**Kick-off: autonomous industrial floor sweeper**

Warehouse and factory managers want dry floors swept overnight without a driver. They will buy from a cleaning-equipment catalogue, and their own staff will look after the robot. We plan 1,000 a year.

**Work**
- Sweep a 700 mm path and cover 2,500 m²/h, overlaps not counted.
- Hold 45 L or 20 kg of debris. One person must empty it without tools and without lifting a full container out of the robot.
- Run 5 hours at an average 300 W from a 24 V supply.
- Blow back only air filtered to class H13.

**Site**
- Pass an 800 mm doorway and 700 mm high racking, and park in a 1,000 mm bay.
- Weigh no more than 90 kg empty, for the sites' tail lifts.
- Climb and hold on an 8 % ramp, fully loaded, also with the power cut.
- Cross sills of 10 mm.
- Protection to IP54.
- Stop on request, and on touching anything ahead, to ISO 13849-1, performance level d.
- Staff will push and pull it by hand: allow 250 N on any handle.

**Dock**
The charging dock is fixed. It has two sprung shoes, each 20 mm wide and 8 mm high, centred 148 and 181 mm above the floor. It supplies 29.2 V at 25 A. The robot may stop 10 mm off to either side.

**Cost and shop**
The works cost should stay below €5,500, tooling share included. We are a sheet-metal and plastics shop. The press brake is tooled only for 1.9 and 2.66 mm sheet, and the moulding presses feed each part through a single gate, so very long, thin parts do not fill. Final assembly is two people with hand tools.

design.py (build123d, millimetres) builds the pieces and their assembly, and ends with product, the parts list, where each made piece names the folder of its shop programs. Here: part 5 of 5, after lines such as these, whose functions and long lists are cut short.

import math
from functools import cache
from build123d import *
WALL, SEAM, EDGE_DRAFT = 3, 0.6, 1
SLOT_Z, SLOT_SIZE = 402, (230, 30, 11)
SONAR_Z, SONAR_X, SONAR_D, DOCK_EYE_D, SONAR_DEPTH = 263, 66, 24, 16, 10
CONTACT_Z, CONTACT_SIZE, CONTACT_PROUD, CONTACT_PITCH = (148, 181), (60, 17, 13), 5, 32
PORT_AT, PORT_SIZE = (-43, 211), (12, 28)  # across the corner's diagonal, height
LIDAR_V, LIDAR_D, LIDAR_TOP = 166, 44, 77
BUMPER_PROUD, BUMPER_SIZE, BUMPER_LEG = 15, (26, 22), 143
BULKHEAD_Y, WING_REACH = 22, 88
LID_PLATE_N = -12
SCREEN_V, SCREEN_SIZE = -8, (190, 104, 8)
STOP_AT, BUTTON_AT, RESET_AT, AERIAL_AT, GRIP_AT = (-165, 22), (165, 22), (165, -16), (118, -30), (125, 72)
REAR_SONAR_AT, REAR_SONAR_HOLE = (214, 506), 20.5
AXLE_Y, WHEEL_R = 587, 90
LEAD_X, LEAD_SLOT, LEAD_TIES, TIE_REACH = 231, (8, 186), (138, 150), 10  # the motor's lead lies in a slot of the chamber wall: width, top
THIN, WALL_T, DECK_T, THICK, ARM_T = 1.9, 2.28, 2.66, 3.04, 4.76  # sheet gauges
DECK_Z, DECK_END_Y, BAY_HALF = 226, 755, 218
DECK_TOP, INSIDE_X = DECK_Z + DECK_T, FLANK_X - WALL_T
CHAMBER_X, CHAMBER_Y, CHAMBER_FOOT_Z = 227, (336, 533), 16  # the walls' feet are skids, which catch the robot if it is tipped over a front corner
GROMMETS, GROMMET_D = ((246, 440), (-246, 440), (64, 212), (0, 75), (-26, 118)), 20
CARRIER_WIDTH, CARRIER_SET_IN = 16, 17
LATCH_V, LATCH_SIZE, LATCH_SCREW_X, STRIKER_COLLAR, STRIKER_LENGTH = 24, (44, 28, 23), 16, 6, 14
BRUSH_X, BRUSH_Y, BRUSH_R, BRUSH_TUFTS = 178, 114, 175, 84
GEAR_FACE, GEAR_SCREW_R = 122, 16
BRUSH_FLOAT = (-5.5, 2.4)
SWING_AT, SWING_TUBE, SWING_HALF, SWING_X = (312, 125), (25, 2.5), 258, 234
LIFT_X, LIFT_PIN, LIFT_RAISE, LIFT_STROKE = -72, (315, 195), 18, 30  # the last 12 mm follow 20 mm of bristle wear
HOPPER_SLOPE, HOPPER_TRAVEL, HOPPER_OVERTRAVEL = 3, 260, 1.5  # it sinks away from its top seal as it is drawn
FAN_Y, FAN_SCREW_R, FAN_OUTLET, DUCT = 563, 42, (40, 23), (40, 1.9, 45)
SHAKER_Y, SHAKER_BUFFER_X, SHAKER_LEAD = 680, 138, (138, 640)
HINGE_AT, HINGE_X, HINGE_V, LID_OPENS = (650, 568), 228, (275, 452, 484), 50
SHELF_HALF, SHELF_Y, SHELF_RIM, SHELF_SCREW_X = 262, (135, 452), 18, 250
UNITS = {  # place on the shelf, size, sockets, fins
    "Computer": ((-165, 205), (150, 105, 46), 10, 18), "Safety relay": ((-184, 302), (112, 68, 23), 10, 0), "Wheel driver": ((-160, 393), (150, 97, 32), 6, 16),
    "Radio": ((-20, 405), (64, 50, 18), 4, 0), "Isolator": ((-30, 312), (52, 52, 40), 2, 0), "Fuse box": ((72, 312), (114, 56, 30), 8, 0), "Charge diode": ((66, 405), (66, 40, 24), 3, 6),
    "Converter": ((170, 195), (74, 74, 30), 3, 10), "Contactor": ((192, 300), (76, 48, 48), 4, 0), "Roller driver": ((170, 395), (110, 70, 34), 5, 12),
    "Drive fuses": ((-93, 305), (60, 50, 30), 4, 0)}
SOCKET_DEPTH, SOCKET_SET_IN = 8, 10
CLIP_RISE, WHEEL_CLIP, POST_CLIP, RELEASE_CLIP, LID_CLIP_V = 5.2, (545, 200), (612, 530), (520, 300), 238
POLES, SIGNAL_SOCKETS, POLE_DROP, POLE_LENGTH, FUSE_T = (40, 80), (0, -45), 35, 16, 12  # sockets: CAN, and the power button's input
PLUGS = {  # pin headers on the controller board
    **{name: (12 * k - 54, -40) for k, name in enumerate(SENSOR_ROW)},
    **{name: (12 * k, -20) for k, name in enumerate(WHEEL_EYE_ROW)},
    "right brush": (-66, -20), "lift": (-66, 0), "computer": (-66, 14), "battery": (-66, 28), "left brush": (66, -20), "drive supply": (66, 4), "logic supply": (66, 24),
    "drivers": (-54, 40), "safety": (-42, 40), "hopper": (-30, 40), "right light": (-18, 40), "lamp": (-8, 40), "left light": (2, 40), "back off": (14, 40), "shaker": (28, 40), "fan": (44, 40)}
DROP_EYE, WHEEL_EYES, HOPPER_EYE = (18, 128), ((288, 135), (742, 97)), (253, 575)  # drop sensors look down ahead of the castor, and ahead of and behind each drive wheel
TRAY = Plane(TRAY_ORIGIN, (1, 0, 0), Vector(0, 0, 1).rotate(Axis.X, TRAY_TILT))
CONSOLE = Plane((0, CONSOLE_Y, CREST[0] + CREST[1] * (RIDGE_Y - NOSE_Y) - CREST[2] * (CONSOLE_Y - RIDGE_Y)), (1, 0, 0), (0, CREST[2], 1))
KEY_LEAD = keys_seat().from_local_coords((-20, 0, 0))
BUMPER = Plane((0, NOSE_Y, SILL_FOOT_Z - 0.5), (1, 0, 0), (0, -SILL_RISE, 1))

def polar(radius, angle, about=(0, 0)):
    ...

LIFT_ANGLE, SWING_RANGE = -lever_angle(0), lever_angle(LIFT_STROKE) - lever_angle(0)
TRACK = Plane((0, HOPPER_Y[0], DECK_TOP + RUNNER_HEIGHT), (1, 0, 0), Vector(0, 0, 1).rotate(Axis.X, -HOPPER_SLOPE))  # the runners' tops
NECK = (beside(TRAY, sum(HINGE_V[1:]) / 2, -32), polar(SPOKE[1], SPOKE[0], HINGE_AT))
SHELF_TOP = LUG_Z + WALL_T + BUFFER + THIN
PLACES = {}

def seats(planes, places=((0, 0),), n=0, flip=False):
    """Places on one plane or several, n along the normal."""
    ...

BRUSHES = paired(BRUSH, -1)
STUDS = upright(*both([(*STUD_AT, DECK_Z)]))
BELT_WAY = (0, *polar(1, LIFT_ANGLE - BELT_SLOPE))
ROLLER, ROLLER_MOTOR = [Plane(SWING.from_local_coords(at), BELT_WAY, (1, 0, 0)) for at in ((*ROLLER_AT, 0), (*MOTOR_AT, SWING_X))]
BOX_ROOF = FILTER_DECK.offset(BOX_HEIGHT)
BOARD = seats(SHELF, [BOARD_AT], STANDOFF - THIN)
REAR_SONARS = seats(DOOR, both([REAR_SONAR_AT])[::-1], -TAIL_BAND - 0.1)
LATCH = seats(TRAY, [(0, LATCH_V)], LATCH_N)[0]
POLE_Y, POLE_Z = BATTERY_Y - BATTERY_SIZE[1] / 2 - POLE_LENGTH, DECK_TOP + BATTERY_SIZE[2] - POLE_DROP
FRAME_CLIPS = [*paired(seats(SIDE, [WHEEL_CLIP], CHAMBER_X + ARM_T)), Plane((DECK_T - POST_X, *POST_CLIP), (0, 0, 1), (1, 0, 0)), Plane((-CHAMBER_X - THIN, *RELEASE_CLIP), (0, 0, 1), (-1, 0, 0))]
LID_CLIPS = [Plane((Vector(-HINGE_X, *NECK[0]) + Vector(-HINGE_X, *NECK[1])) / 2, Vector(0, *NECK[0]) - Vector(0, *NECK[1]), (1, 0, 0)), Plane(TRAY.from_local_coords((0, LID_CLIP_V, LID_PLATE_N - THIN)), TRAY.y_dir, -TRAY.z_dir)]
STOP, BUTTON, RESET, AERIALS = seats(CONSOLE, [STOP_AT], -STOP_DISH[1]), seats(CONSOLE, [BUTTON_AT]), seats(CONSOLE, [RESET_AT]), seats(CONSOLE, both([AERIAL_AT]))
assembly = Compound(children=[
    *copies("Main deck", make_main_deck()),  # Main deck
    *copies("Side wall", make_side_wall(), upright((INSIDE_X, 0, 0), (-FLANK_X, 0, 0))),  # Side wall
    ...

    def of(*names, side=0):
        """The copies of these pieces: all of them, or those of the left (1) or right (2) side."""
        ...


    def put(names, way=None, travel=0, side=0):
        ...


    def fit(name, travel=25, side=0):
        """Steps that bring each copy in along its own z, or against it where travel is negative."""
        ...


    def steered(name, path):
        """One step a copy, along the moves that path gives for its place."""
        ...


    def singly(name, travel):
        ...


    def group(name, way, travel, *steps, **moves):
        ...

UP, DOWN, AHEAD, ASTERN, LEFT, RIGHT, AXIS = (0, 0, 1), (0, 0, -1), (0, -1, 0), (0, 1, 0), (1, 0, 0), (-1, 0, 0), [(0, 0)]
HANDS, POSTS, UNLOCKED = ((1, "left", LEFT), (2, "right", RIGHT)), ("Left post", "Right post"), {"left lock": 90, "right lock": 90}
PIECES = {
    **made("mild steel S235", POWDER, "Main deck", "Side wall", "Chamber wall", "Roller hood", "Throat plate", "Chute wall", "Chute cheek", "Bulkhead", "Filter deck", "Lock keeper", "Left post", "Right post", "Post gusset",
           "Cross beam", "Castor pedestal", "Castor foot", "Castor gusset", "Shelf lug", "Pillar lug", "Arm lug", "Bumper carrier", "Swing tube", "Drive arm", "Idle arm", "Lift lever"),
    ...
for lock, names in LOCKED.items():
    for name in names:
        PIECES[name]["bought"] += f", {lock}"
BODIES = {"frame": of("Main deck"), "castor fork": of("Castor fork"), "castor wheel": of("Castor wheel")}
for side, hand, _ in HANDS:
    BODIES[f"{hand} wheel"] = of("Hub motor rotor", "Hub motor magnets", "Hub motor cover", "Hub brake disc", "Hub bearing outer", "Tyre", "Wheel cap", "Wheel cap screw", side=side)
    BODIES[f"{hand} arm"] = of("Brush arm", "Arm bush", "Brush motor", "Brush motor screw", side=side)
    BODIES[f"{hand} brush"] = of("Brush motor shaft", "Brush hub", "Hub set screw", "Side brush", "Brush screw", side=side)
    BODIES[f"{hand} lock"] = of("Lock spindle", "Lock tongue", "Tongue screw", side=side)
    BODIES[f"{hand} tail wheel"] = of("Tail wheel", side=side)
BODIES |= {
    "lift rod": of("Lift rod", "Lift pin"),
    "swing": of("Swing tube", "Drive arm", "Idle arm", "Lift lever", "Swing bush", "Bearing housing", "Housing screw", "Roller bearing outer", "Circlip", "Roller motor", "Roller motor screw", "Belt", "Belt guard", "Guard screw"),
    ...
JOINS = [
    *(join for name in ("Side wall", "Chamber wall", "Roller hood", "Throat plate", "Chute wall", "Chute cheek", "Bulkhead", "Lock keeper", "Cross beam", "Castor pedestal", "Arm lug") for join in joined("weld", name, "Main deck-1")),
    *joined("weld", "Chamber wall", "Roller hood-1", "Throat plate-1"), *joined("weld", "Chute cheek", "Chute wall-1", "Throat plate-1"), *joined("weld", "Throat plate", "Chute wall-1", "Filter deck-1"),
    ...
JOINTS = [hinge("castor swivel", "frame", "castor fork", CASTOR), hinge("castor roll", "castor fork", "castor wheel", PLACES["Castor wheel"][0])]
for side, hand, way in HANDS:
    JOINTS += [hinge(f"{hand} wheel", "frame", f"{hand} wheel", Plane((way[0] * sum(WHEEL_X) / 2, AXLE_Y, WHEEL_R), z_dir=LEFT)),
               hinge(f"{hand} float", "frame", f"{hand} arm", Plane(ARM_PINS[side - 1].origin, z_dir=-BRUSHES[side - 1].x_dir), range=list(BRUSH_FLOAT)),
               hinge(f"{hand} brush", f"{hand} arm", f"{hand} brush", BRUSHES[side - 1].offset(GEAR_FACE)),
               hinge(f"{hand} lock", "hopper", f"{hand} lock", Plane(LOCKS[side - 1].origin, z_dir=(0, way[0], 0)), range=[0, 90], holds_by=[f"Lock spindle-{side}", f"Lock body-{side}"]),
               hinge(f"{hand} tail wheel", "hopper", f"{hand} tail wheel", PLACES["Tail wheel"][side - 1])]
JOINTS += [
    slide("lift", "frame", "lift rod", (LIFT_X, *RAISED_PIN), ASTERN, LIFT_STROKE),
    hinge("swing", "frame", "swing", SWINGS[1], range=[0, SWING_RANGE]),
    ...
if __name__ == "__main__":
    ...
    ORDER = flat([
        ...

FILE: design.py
        fit("Grommet"), fit("Lead grommet"), fit("Frame clip", 15), fit("Mouth seal", 260), fit("Top seal", -440), fit("Hopper sensor"), fit("Hopper sensor screw"), put("Hopper runner", ASTERN, 240), fit("Runner screw"),

        fit("Axle block", -40), fit("Block bolt", 80),
        [[put("Hub motor stator, Hub motor windings, Hub motor magnets, Hub motor rotor, Hub motor cover, Hub brake coil, Hub brake disc, Hub bearing inner, Hub bearing outer, Tyre", way, 100, side)] for side, _, way in HANDS],
        fit("Axle cap", 60), fit("Axle cap bolt", 60), fit("Axle circlip", 15), {"put": of("Cable tie"), "in_place": "tied"},
        fit("Height stud", -200), fit("Stud screw"), fit("Arm spring", -120),
        [[group(f"{hand} arm", DOWN, 120, put("Brush arm", side=side), fit("Arm bush", 10, side)), fit("Arm pin", 80, side)] for side, hand, _ in HANDS],
        put("Arm pin clip", DOWN, 80), fit("Height nut"), [put("Brush motor, Brush motor shaft", BRUSHES[side - 1].z_dir, 120, side) for side in (1, 2)],
        fit("Brush motor screw"), fit("Brush hub", -40), steered("Hub set screw", lambda p: [p.z_dir * 30, (0, 0, -150)]),
        put("Lift actuator, Lift rod", DOWN, 200), fit("Actuator screw"),
        group("swing", DOWN, 220,
              put("Swing tube"), put("Lift lever", RIGHT, 220), put("Drive arm", LEFT, 50), put("Idle arm", RIGHT, 50), fit("Swing bush"), fit("Pivot pin"),
              put("Roller motor, Roller motor shaft", RIGHT, 45), fit("Roller motor screw"), put("Roller core", DOWN, 200),
              [group(f"{hand} housing", way, 70, put("Bearing housing", side=side),
                     *({"put": [f"Roller bearing outer-{k}", f"Roller bearing inner-{k}"], "from": [-way[0], 0, 0], "travel": 30} for k in (2 * side - 1, 2 * side)),
                     fit("Circlip", 10, side), fit(stub_name, -60), fit("Cross pin", 40, side), fit("Stub spacer", 35, side)) for (side, hand, way), stub_name in zip(HANDS, ("Drive stub", "Idle stub"))],
              fit("Housing screw"), put("Key", BELT_WAY, 60),
              group("belt drive", LEFT, 40, put("Motor pulley, Roller pulley"), {"put": of("Belt"), "in_place": "wound"}),
              fit("Pulley set screw", 10), fit("Stub washer"), fit("Stub screw"), fit("Belt guard", 40), fit("Guard screw", 40),
              steered("Roller shell", lambda p: [p.y_dir * 60]), fit("Shell screw", 70),
              turn={"at": [0, *SWING_AT], "axis": list(RIGHT), "angle": LIFT_ANGLE}, path=[[0, 0, -220]]),
        fit("Pivot screw"), fit("Lift pin"),
        fit("Front flap", 10), fit("Cross strip", 10, 1), put("Side flap", DOWN, 50), put("Side strip", DOWN, 50), fit("Flap screw", 12, 1), fit("Side flap screw", 12),
        put("Castor plate, Castor fork, Castor wheel", DOWN, 110), steered("Castor screw", lambda p: [(0, 0, -11), (p.origin.X, 0, 0), (0, 0, -90)]),
        put("Lid latch", TRAY.y_dir, 50), fit("Latch screw"), fit("Drop sensor", 20), fit("Drop sensor screw"),
        [group(f"{hand} corner", (way[0], -1, 0), 60, put(f"{hand.title()} corner panel"), fit("Corner sensor", -30, side)) for side, hand, way in HANDS], fit("Corner screw"),
        put("Front panel", AHEAD, 80), put("Camera bezel", AHEAD, 40), fit("Depth camera", 30), fit("Camera screw"),
        group("fascia", AHEAD, 80, put("Fascia"), fit("Sonar", 40, 1), fit("Docking camera", 40), fit("Charging contact"), fit("Contact sleeve"), fit("Ring terminal"), fit("Contact screw")),
        [group(f"{hand} sill", AHEAD, 260, put(f"{hand.title()} sill"), put("Light lens", AHEAD, 30, side), put("Light strip", ASTERN, 30, side)) for side, hand, _ in HANDS],
        group("brow", AHEAD, 280, put("Brow"), put("Brow window", AHEAD, 30), put("Status lamp", ASTERN, 30)),
        steered("Nose screw", lambda p: [(0, 22, 0), (0, 0, -250) if p.origin.Z < DECK_Z else (0, 150, 0)]), fit("Pillar screw", 16),
        put("Bumper switch", -BUMPER.y_dir, 170), put("Bumper", -BUMPER.y_dir, 170),
        [[group(f"{hand} side", way, 60, put(f"{hand.title()} side panel"), put("Key strip", way, 40, side), fit("Side sensor", -40, side)), put(f"{hand.title()} skirt", way, 60)] for side, hand, way in HANDS],
        singly("Flank screw", 16),  # those on the side wall's tab are reached through the way to the roller, which the ramp then closes
        group("ramp", ASTERN, 300, put("Ramp"), fit("Flap nut", 10, 2), fit("Cross flap", 10), fit("Cross strip", 10, 2), fit("Flap screw", 12, 2)), fit("Ramp screw"),
        fit("Wheel cap"), fit("Wheel cap screw"), fit("Side brush", -140), fit("Brush screw"),
        fit("Shelf buffer", 130), fit("Lug screw", 10), group("battery", UP, 320, put("Battery"), fit("Main fuse"), fit("Pole bolt")),
        group("strap", UP, 320, put("Battery strap"), fit("Battery pad", -160)), fit("Strap screw"),
        group("electronics", UP, 200, put("Electronics shelf"), fit("Standoff", -15), [fit(name) for name in UNITS], fit("Unit screw"), fit("Controller board"), fit("Board screw")),
        fit("Shelf washer"), fit("Shelf screw"),
        group("filter box", UP, 200, put("Filter box"), fit("Filter seal", -50), put("Fan, Fan impeller", UP, 30), fit("Fan screw"), fit("Exhaust duct", 30), fit("Shaker grommet"),
              group("shaker", DOWN, 100, put("Shaker plate"), fit("Shaker buffer"), fit("Shaker plate screw"), put("Shaker motor, Shaker weight", UP, 30), fit("Shaker motor screw")), fit("Buffer screw")),
        fit("Box screw"), fit("Lid stop", 20), fit("Lid stop screw", 25),
        group("lid", UP, 160, put("Lid plate"), fit("Striker", -20), fit("Striker screw"), put("Lidar, Lidar window", TRAY.z_dir, 30), fit("Lidar screw"),
              put("Lid", TRAY.z_dir, 120), put("Lidar pod", TRAY.z_dir, 100), put("Hatch", TRAY.z_dir, 60),
              fit("Lid plate screw"), put("Left hinge arm, Right hinge arm", -TRAY.z_dir, 120), fit("Hinge arm screw"), fit("Lid clip"), {"put": of("Pod sealant", "Lidar sealant"), "in_place": "poured"}),
        [put("Torque hinge, Torque hinge shaft", (-way[0], 0, 0), 50, side) for side, _, way in HANDS], fit("Torque hinge screw", 50), fit("Hinge washer", 80), fit("Hinge shaft screw", 80),
        put("Filter", ASTERN, 300),
        group("hopper", TRACK.y_dir, 330, put("Hopper"), fit("Rivet nut"), fit("Tail axle", 500), fit("Tail wheel", 40), fit("Push cap"),
              [[{"put": [outer], "from": list(ASTERN), "travel": 25}, {"put": [inner], "path": [[0, -150, 0], [0, 0, 200]]}, fit("Grip rivet", side=side)]
               for side, outer, inner in zip((1, 2), of("Door grip plate", side=1), of("Door grip plate", side=2))],
              group("door", ASTERN, 40, put("Hopper door"), fit("Lock bar", -20), [put("Lock body, Lock spindle", ASTERN, 40, side) for side in (1, 2)], fit("Lock nut", 40)),
              fit("Door screw", 40), fit("Grip", 30, 2), fit("Door grip screw", 260)),
        [steered(name, lambda p: [(0, -9, 0), (0, 0, -45), (0, -65, 0), (0, 0, -200)]) for name in ("Lock tongue", "Tongue screw")],
        group("console", CONSOLE.z_dir, 120, put("Console cover"), fit("Screen", 30), put("Stop button body, Stop button head", CONSOLE.z_dir, 30), fit("Stop button nut", -20), fit("Stop button contacts", -30),
              fit("Power button", 40), fit("Reset button", 40), fit("Button nut", -40), fit("Aerial"), fit("Aerial nut", -20), fit("Sonar", 40, 2), fit("Grip", side=1), fit("Grip bar", -20), fit("Grip screw")),
        fit("Console screw"), fit("Grip bar screw"),
    ])

    def cable(d, colour, *corners):
        """A lead along straight runs, rounded at the corners. A body's name among them holds for the points that follow it."""
        points, body = [], "frame"
        for corner in corners:
            body = corner if isinstance(corner, str) else body
            points += [] if isinstance(corner, str) else [(body, Vector(corner))]
        ways = [(b - a).normalized() for (_, a), (_, b) in zip(points, points[1:])]
        through = [(*points[0], ways[0])]
        for (body, p), came, goes in zip(points[1:], ways, ways[1:]):
            reach = 3.3 * d * math.tan(math.radians(came.get_angle(goes)) / 2)
            through += [(body, p - came * reach, came), (body, p + goes * reach, goes)] if reach > 2 else [(body, p, (came + goes).normalized())]
        return {"d": d, "finish": colour + " rubber", "through": [[body, list(p), list(way)] for body, p, way in through + [(*points[-1], ways[-1])]]}

    def port(name, way):
        (x, y), (width, length, height), ways, _ = UNITS[name]
        return (x + (way - (ways - 1) / 2) * (width - 12) / ways, y + SOCKET_SET_IN - length / 2, SHELF_TOP + height - SOCKET_DEPTH)

    def plug(name):
        return tuple(BOARD[0].from_local_coords((*PLUGS[name], 1.6)))

    def feed(d, colour, start, level, over, *rest):
        """From a socket up to the harness's level, across, and on."""
        return cable(d, colour, start, (*start[:2], level), (*over[:2], level), *rest)

    def link(d, colour, start, level, end):
        return feed(d, colour, start, level, end, end)

    def through_grommet(k, *rest):
        x, y = polar(4.8, 60 * k, GROMMETS[3]) if k else GROMMETS[3]
        return [(x, y), (x, y, rest[0][2]), *rest]

    def shifted(point, x):
        return (point[0] + x, *point[1:])

    def inward(plane, *depths):
        return [plane.from_local_coords((0, 0, -depth)) for depth in depths]

    def to_console(plane, depth, lane):
        end = inward(plane, depth)[0]
        return [(plane.origin.X, 485, lane), end - plane.z_dir * ((end.Z - lane) / plane.z_dir.Z), end]

    def from_console(d, start, level, plane, depth, lane):
        return feed(d, "black", start, level, (plane.origin.X, 455), *to_console(plane, depth, lane))

    # Rails:
    #   25.6 V: battery (BMS, thermistor) - main fuse on its pole (80 A) - isolator - fuse box, 16 mm2; the minus pole goes to the box's negative bus.
    #   The latching power button works the battery's switch input: off, the BMS gives no current to anything, and still takes a charge.
    #   25.6 V drives: fuse box (60 A) - contactor - drive fuses - wheel driver (40 A), roller driver (20 A) and the controller board's power stage (10 A).
    #   25.6 V logic: fuse box - controller board (2 A; 5 V 1 A and 3.3 V for its sensors), safety relay (2 A), and the wheel driver's logic and brake outputs (3 A).
    #   12 V, 8 A: fuse box (7.5 A) - converter - computer (which feeds lidar, screen, cameras, rear sonars and the lid's latch) and radio.
    #   29.2 V charge, 25 A: contacts - charge diode - fuse box (30 A). The diode keeps the contacts dead off the dock, and needs no supply to charge a flat battery.
    # Stop button and bumper switch open the safety relay. It cuts the drives twice, by the contactor and by the drivers' safe torque off, and tells the board.
    # The relay closes again only on the reset button, and only if the contactor's mirror contact has opened. After a bumper touch the board may ask it for 2 s to back off at a crawl.
    # With the stop button down, holding the reset button frees the brakes, so that the robot can be pushed; the computer parks it with a tenth of the charge left for that.
    # Hub motors, brakes and encoders: wheel driver, one lead a wheel. Roller motor and Hall sensors: roller driver.
    # Side brushes and encoders, lift and its Hall sensor, fan, shaker, lights, keys and small sensors: board.
    # CAN: computer - board - roller driver - wheel driver, and board - battery.
    SHELF_FRONT, SHELF_BACK = SHELF_Y[0] - 17, SHELF_Y[1] + 12
    (_, _, POST_EYE, RELEASE_EYE), LID_EYE = [clip.offset(CLIP_RISE).origin for clip in FRAME_CLIPS], LID_CLIPS[1].offset(CLIP_RISE).origin
    TWO_CORES = (("red", -1.25), ("black", 1.25))
    CABLES = [
        *(feed(d, colour, start, level, (x, SHELF_FRONT), (x, SHELF_FRONT, POLE_Z), (x, y, POLE_Z))
          for d, colour, start, level, x, y in ((8, "red", port("Isolator", 0), 488, POLES[0] - 20, POLE_Y - FUSE_T), (8, "black", port("Fuse box", 1), 488, POLES[1], POLE_Y), (4, "grey", plug("battery"), 480, SIGNAL_SOCKETS[0], POLE_Y))),
        link(8, "red", port("Isolator", 1), 472, port("Fuse box", 0)), link(8, "red", port("Fuse box", 6), 474, port("Contactor", 0)),
        link(8, "orange", port("Contactor", 2), 506, port("Drive fuses", 3)), link(7.5, "orange", port("Drive fuses", 0), 494, port("Wheel driver", 2)), link(7, "orange", port("Drive fuses", 1), 496, port("Roller driver", 2)),
        link(6, "orange", port("Drive fuses", 2), 480, plug("drive supply")), link(4, "red", port("Fuse box", 4), 456, plug("logic supply")),
        link(5, "red", port("Fuse box", 5), 464, port("Converter", 2)), link(4, "red", port("Fuse box", 2), 482, port("Safety relay", 2)),
        link(4, "yellow", port("Safety relay", 3), 500, port("Contactor", 1)), link(3, "yellow", port("Safety relay", 4), 492, port("Contactor", 3)), link(7, "red", port("Fuse box", 3), 462, port("Charge diode", 2)),
        link(3, "yellow", port("Safety relay", 5), 456, port("Wheel driver", 5)), link(3, "yellow", port("Safety relay", 6), 488, port("Roller driver", 4)), link(4, "red", port("Fuse box", 7), 478, port("Wheel driver", 4)),
        link(3, "grey", plug("safety"), 454, port("Safety relay", 7)), link(3, "grey", plug("back off"), 450, port("Safety relay", 8)), link(5, "black", port("Converter", 0), 496, port("Computer", 0)),
        link(4, "black", port("Converter", 1), 468, port("Radio", 2)), link(4, "blue", port("Computer", 3), 476, port("Radio", 1)),
        link(4, "grey", port("Computer", 6), 462, plug("computer")), link(4, "grey", plug("drivers"), 458, port("Roller driver", 0)), link(4, "grey", port("Roller driver", 1), 486, port("Wheel driver", 3)),
        *(feed(4, colour, port("Charge diode", k), 466 + 5 * k, *through_grommet(1 + k, (12, 45, z), (12, -6, z), (-2, -6, z))) for k, (colour, z) in enumerate(zip(("black", "red"), CONTACT_Z))),
        *(feed(1.6, "yellow", shifted(port("Safety relay", 1), x), 478, *(shifted(p, x) for p in through_grommet(0, (-20, 45, 165), (-20, 8, 165),
               *(tuple(BUMPER.from_local_coords((0, v, -BUMPER_SIZE[1] / 2))) for v in (12, CARRIER_SET_IN - BUMPER_PROUD - 5))))) for x in (1, -1)),
        feed(3, "grey", port("Computer", 7), 480, (12, 110), LATCH.from_local_coords((12, 45, -12)), LATCH.from_local_coords((12, LATCH_SIZE[1] / 2, -12))),
        # The latch's release cable ends in the hopper's bay, for when the battery is flat.
        cable(3, "black", *(LATCH.from_local_coords((x, 0, -12)) for x in (-LATCH_SIZE[0] / 2, -140)), (-242, 105, 470), (-242, 105, 365), (-242, 400, 365), (RELEASE_EYE.X, 430, 365), (RELEASE_EYE.X, RELEASE_EYE.Y, 365), RELEASE_EYE),
        feed(4, "black", port("Computer", 4), 464, (-16, 88), (-16, 60, 440), (0, 48, SLOT_Z), (0, BULKHEAD_Y - WALL, SLOT_Z)),
        feed(3, "black", port("Computer", 5), 458, (-24, 52), (-24, 52, 310), (0, 52, 290), (0, 52, SONAR_Z), (0, SONAR_DEPTH + 20, SONAR_Z)),
        *(feed(1.6, colour, shifted(plug("lamp"), x), 472, (32 + x, 150), (32 + x, 12, 472), (32 + x, 12, 446), PLACES["Status lamp"][0].from_local_coords((32 + x, 0, -1.5))) for colour, x in TWO_CORES),
        feed(5, "black", plug("lift"), 470, GROMMETS[4], (*GROMMETS[4], 197), (LIFT_X + 16, GROMMETS[4][1], 197)),
        feed(7, "black", port("Roller driver", 3), 484, (GROMMETS[2][0], SHELF_FRONT), (GROMMETS[2][0], SHELF_FRONT, 350), (*GROMMETS[2], 350), (*GROMMETS[2], 185), (52, 250, 150),
             "swing", *inward(ROLLER_MOTOR, 150, 100)),
        feed(3, "grey", plug("hopper"), 462, (HOPPER_EYE[0], SHELF_BACK), *((HOPPER_EYE[0], y, DECK_TOP + 4) for y in (SHELF_BACK, HOPPER_EYE[1] - 15))),
        feed(5, "black", plug("fan"), 490, (-70, 440), *(BOX_ROOF.from_local_coords((x, y, 55)) for x, y in ((-70, 480), (-70, FAN_Y), (-32, FAN_Y)))),
        feed(5, "black", plug("shaker"), 476, (SHAKER_LEAD[0], 455),
             *(BOX_ROOF.from_local_coords(p) for p in ((SHAKER_LEAD[0], 485, 25), (*SHAKER_LEAD, 25), (*SHAKER_LEAD, -19), (80, 644, -19), (20, 644, 2.5), (20, SHAKER_Y - 15, 2.5)))),
        feed(5, "black", port("Safety relay", 0), 470, (STOP_AT[0], 455), (STOP_AT[0], 485, 566), *(STOP[0].from_local_coords((0, v, -30)) for v in (-50, -19))),
        from_console(3, port("Safety relay", 9), 454, RESET[0], 28, 550),
        cable(3, "black", (SIGNAL_SOCKETS[1], POLE_Y, POLE_Z), *((SIGNAL_SOCKETS[1], SHELF_FRONT, z) for z in (POLE_Z, 466)), (BUTTON_AT[0], 455, 466), *to_console(BUTTON[0], 28, 540)),
        *(from_console(3, port("Radio", way), 460, place, 12, 570) for way, place in zip((3, 0), AERIALS)),
        from_console(5, port("Computer", 2), 484, seats(CONSOLE, [(-80, SCREEN_V)])[0], 18, 562),
        feed(5, "black", port("Computer", 1), 490, (-205, 455), (POST_EYE.X, 500, 484), (POST_EYE.X, POST_EYE.Y, 484), POST_EYE + Vector(0, 0, 48),
             "lid", *((CLIP_RISE - HINGE_X, *at) for at in NECK[::-1]), TRAY.from_local_coords((-150, 420, -32)), LID_EYE + TRAY.y_dir * 40, LID_EYE - TRAY.y_dir * 18,
             *(TRAY.from_local_coords((0, v, n)) for v, n in ((196, -34), (LIDAR_V, -34), (LIDAR_V, LID_PLATE_N)))),
    ]
    for side, hand, (s, _, _) in HANDS:
        eyelet, keys, wall_eye, motor = GROMMETS[side - 1], Vector(s * KEY_LEAD.X, KEY_LEAD.Y, KEY_LEAD.Z), PLACES["Side sensor"][side - 1], BRUSHES[side - 1]
        corner_eye, strip = PLACES["Corner sensor"][side - 1], PLACES["Light strip"][side - 1]
        CABLES += [
            feed(7, "black", port("Wheel driver", 2 - side), 476, (eyelet[0], SHELF_BACK), (eyelet[0], SHELF_BACK, 350), (*eyelet, 300), (*eyelet, WHEEL_CLIP[1]),
                 *((s * (CHAMBER_X + ARM_T + CLIP_RISE), y, z) for y, z in ((495, WHEEL_CLIP[1]), (WHEEL_CLIP[0] - 20, WHEEL_CLIP[1]), (AXLE_Y, WHEEL_CLIP[1]), (AXLE_Y, 173))),
                 *((s * LEAD_X, AXLE_Y, z) for z in (157, WHEEL_R + 7.5))),
            feed(5, "black", plug(f"{hand} brush"), 472, (s * 130, 100), (s * 130, 100, 400), f"{hand} arm", *(motor.from_local_coords((0, 8.5, GEAR_FACE + n)) for n in (175, 135))),
            feed(3, "grey", plug(f"{hand} sonar"), 446, (s * SONAR_X, 60), (s * SONAR_X, 60, SONAR_Z), (s * SONAR_X, SONAR_DEPTH + 24, SONAR_Z)),
            feed(2.5, "grey", plug(f"{hand} drop"), 440, *through_grommet(7 - 2 * side, (s * DROP_EYE[0], 56, DROP_EYE[1]), (s * DROP_EYE[0], BULKHEAD_Y + THIN + 16, DROP_EYE[1]))),
            *(feed(2.5, "grey", plug(f"{hand} {end}"), 459, (s * 250, y), (s * 250, y, 430), (s * 279, y, 430), (s * 279, y, 225), (s * 279, eye_y, 225), (s * 279, eye_y, eye_z + 8))
              for end, y, (eye_y, eye_z) in zip(("front", "rear"), (325, 375), WHEEL_EYES)),
            feed(3, "grey", port("Computer", 10 - side), 474, (s * REAR_SONAR_AT[0], 440), (s * REAR_SONAR_AT[0], 490, REAR_SONAR_AT[1]), *inward(REAR_SONARS[side - 1], 24)),
            feed(2.5, "grey", plug(f"{hand} corner"), 434, *through_grommet(8 - 2 * side, (s * 60, 34, PORT_AT[1]), *inward(corner_eye, -66, -80))),
            feed(2.5, "grey", plug(f"{hand} side"), 462, (s * 250, 350), (s * 250, 350, 430), (s * 284, 350, 430), (s * 284, 350, 290), wall_eye.from_local_coords((0, s * 60, -9)), wall_eye.from_local_coords((0, s * 19, -9))),
            feed(2.5, "grey", plug(f"{hand} keys"), keys.Z, (s * 250, 440), (s * 250, keys.Y, keys.Z), keys),
            *(feed(1.6, colour, shifted(plug(f"{hand} light"), x), 466 + x, (s * 235 + x, SHELF_FRONT), (s * 235 + x, SHELF_FRONT, 290), *inward(seats(strip, [(x, 0)])[0], 42, 1.5)) for colour, x in TWO_CORES),
        ]

    product = {
        "name": "Autonomous industrial floor sweeper", "yearly": 1000,
        "pieces": PIECES, "bodies": BODIES, "joins": JOINS, "joints": JOINTS, "order": ORDER, "cables": CABLES,
        "stops": [*({"joint": f"{hand} float", "at": at, "between": [f"Brush arm-{side}", f"{stop}-{side}"]} for side, hand, _ in HANDS for at, stop in zip(BRUSH_FLOAT, ("Height nut", "Height stud"))),
                  {"joint": "lid", "at": 0, "between": ["Striker-1", "Bulkhead-1"]}, {"joint": "lid", "at": LID_OPENS, "between": ["Left hinge arm-1", "Lid stop-1"]},
                  {"joint": "hopper", "at": -HOPPER_OVERTRAVEL, "between": ["Hopper-1", "Hopper runner-1"]}, {"joint": "filter", "at": 0, "between": ["Filter-1", "Filter box-1"]}],
        "couples": [{"follows": "roller motor", "drive": "roller", "between": ["Motor pulley-1", "Roller pulley-1"], "belt": "Belt-1"}],
        "followers": [{"joint": "swing", "between": ["Lift lever-1", "Lift pin-1"], "toward": 1}],
        "springs": [{"copy": f"Arm spring-{side}", "from": [f"{hand} arm", list(PLACES["Arm spring"][side - 1].origin)], "to": ["frame", list(STUDS[side - 1].origin)]} for side, hand, _ in HANDS],
        "rolls": {"along": list(AHEAD), "wheels": [["left wheel", "Tyre-1"], ["right wheel", "Tyre-2"], ["castor roll", "Castor wheel-1"]]},
        # The peaks of side brushes and roller are what their drivers' current limits let through.
        "drives": [*({"joint": f"{hand} wheel", "by": [f"Hub motor stator-{side}", f"Hub motor rotor-{side}"], "rated": 10, "peak": 30, "speed": 1100, "brake": True} for side, hand, _ in HANDS),
                   *({"joint": f"{hand} brush", "by": [f"Brush motor-{side}", f"Brush motor shaft-{side}"], "rated": 2.7, "peak": 3.4, "speed": 660} for side, hand, _ in HANDS),
                   {"joint": "roller", "by": ["Roller motor-1", "Roller motor shaft-1"], "rated": 2.4, "peak": 3.5, "speed": 4500},
                   {"joint": "lift", "by": ["Lift actuator-1", "Lift rod-1"], "rated": 500, "peak": 600, "speed": 10, "brake": True},  # a self-locking screw holds it, not a brake
                   {"joint": "fan", "by": ["Fan-1", "Fan impeller-1"], "rated": 0.06, "peak": 0.12, "speed": 72000},
                   {"joint": "shaker", "by": ["Shaker motor-1", "Shaker weight-1"], "rated": 0.02, "peak": 0.06, "speed": 18000}],
        "tools": [{"on": "Hopper-1", "at": [0, 650, 200], "payload_kg": 20}],
        "carries": [{"on": ["Hopper-1"], "newtons": 200}],
        "show": [{"light": True, "seconds": 0.2}, {"move": {"lift": LIFT_RAISE}, "seconds": 0.5},
                 {"move": {"roll": 500, "left brush": -720, "right brush": 720, "roller": 1440, "fan": 1440}, "seconds": 2.5, "steady": True},
                 {"move": {"lift": 0, "shaker": 1080}, "seconds": 0.5}, {"move": {"roll": 0} | UNLOCKED, "seconds": 1},
                 {"move": {"hopper": HOPPER_TRAVEL, "lid": 40}, "seconds": 0.9}, {"move": {"hopper": 0, "lid": 0}, "seconds": 0.9}, {"move": dict.fromkeys(UNLOCKED, 0), "seconds": 0.2}],
        "spec": {"size": [2 * (BRUSH_X + BRUSH_R), None, None], "grams": 82000, "volts": 24, "watts": 300, "ip": 54, "run_hours": 5},  # the mass is an estimate
    }
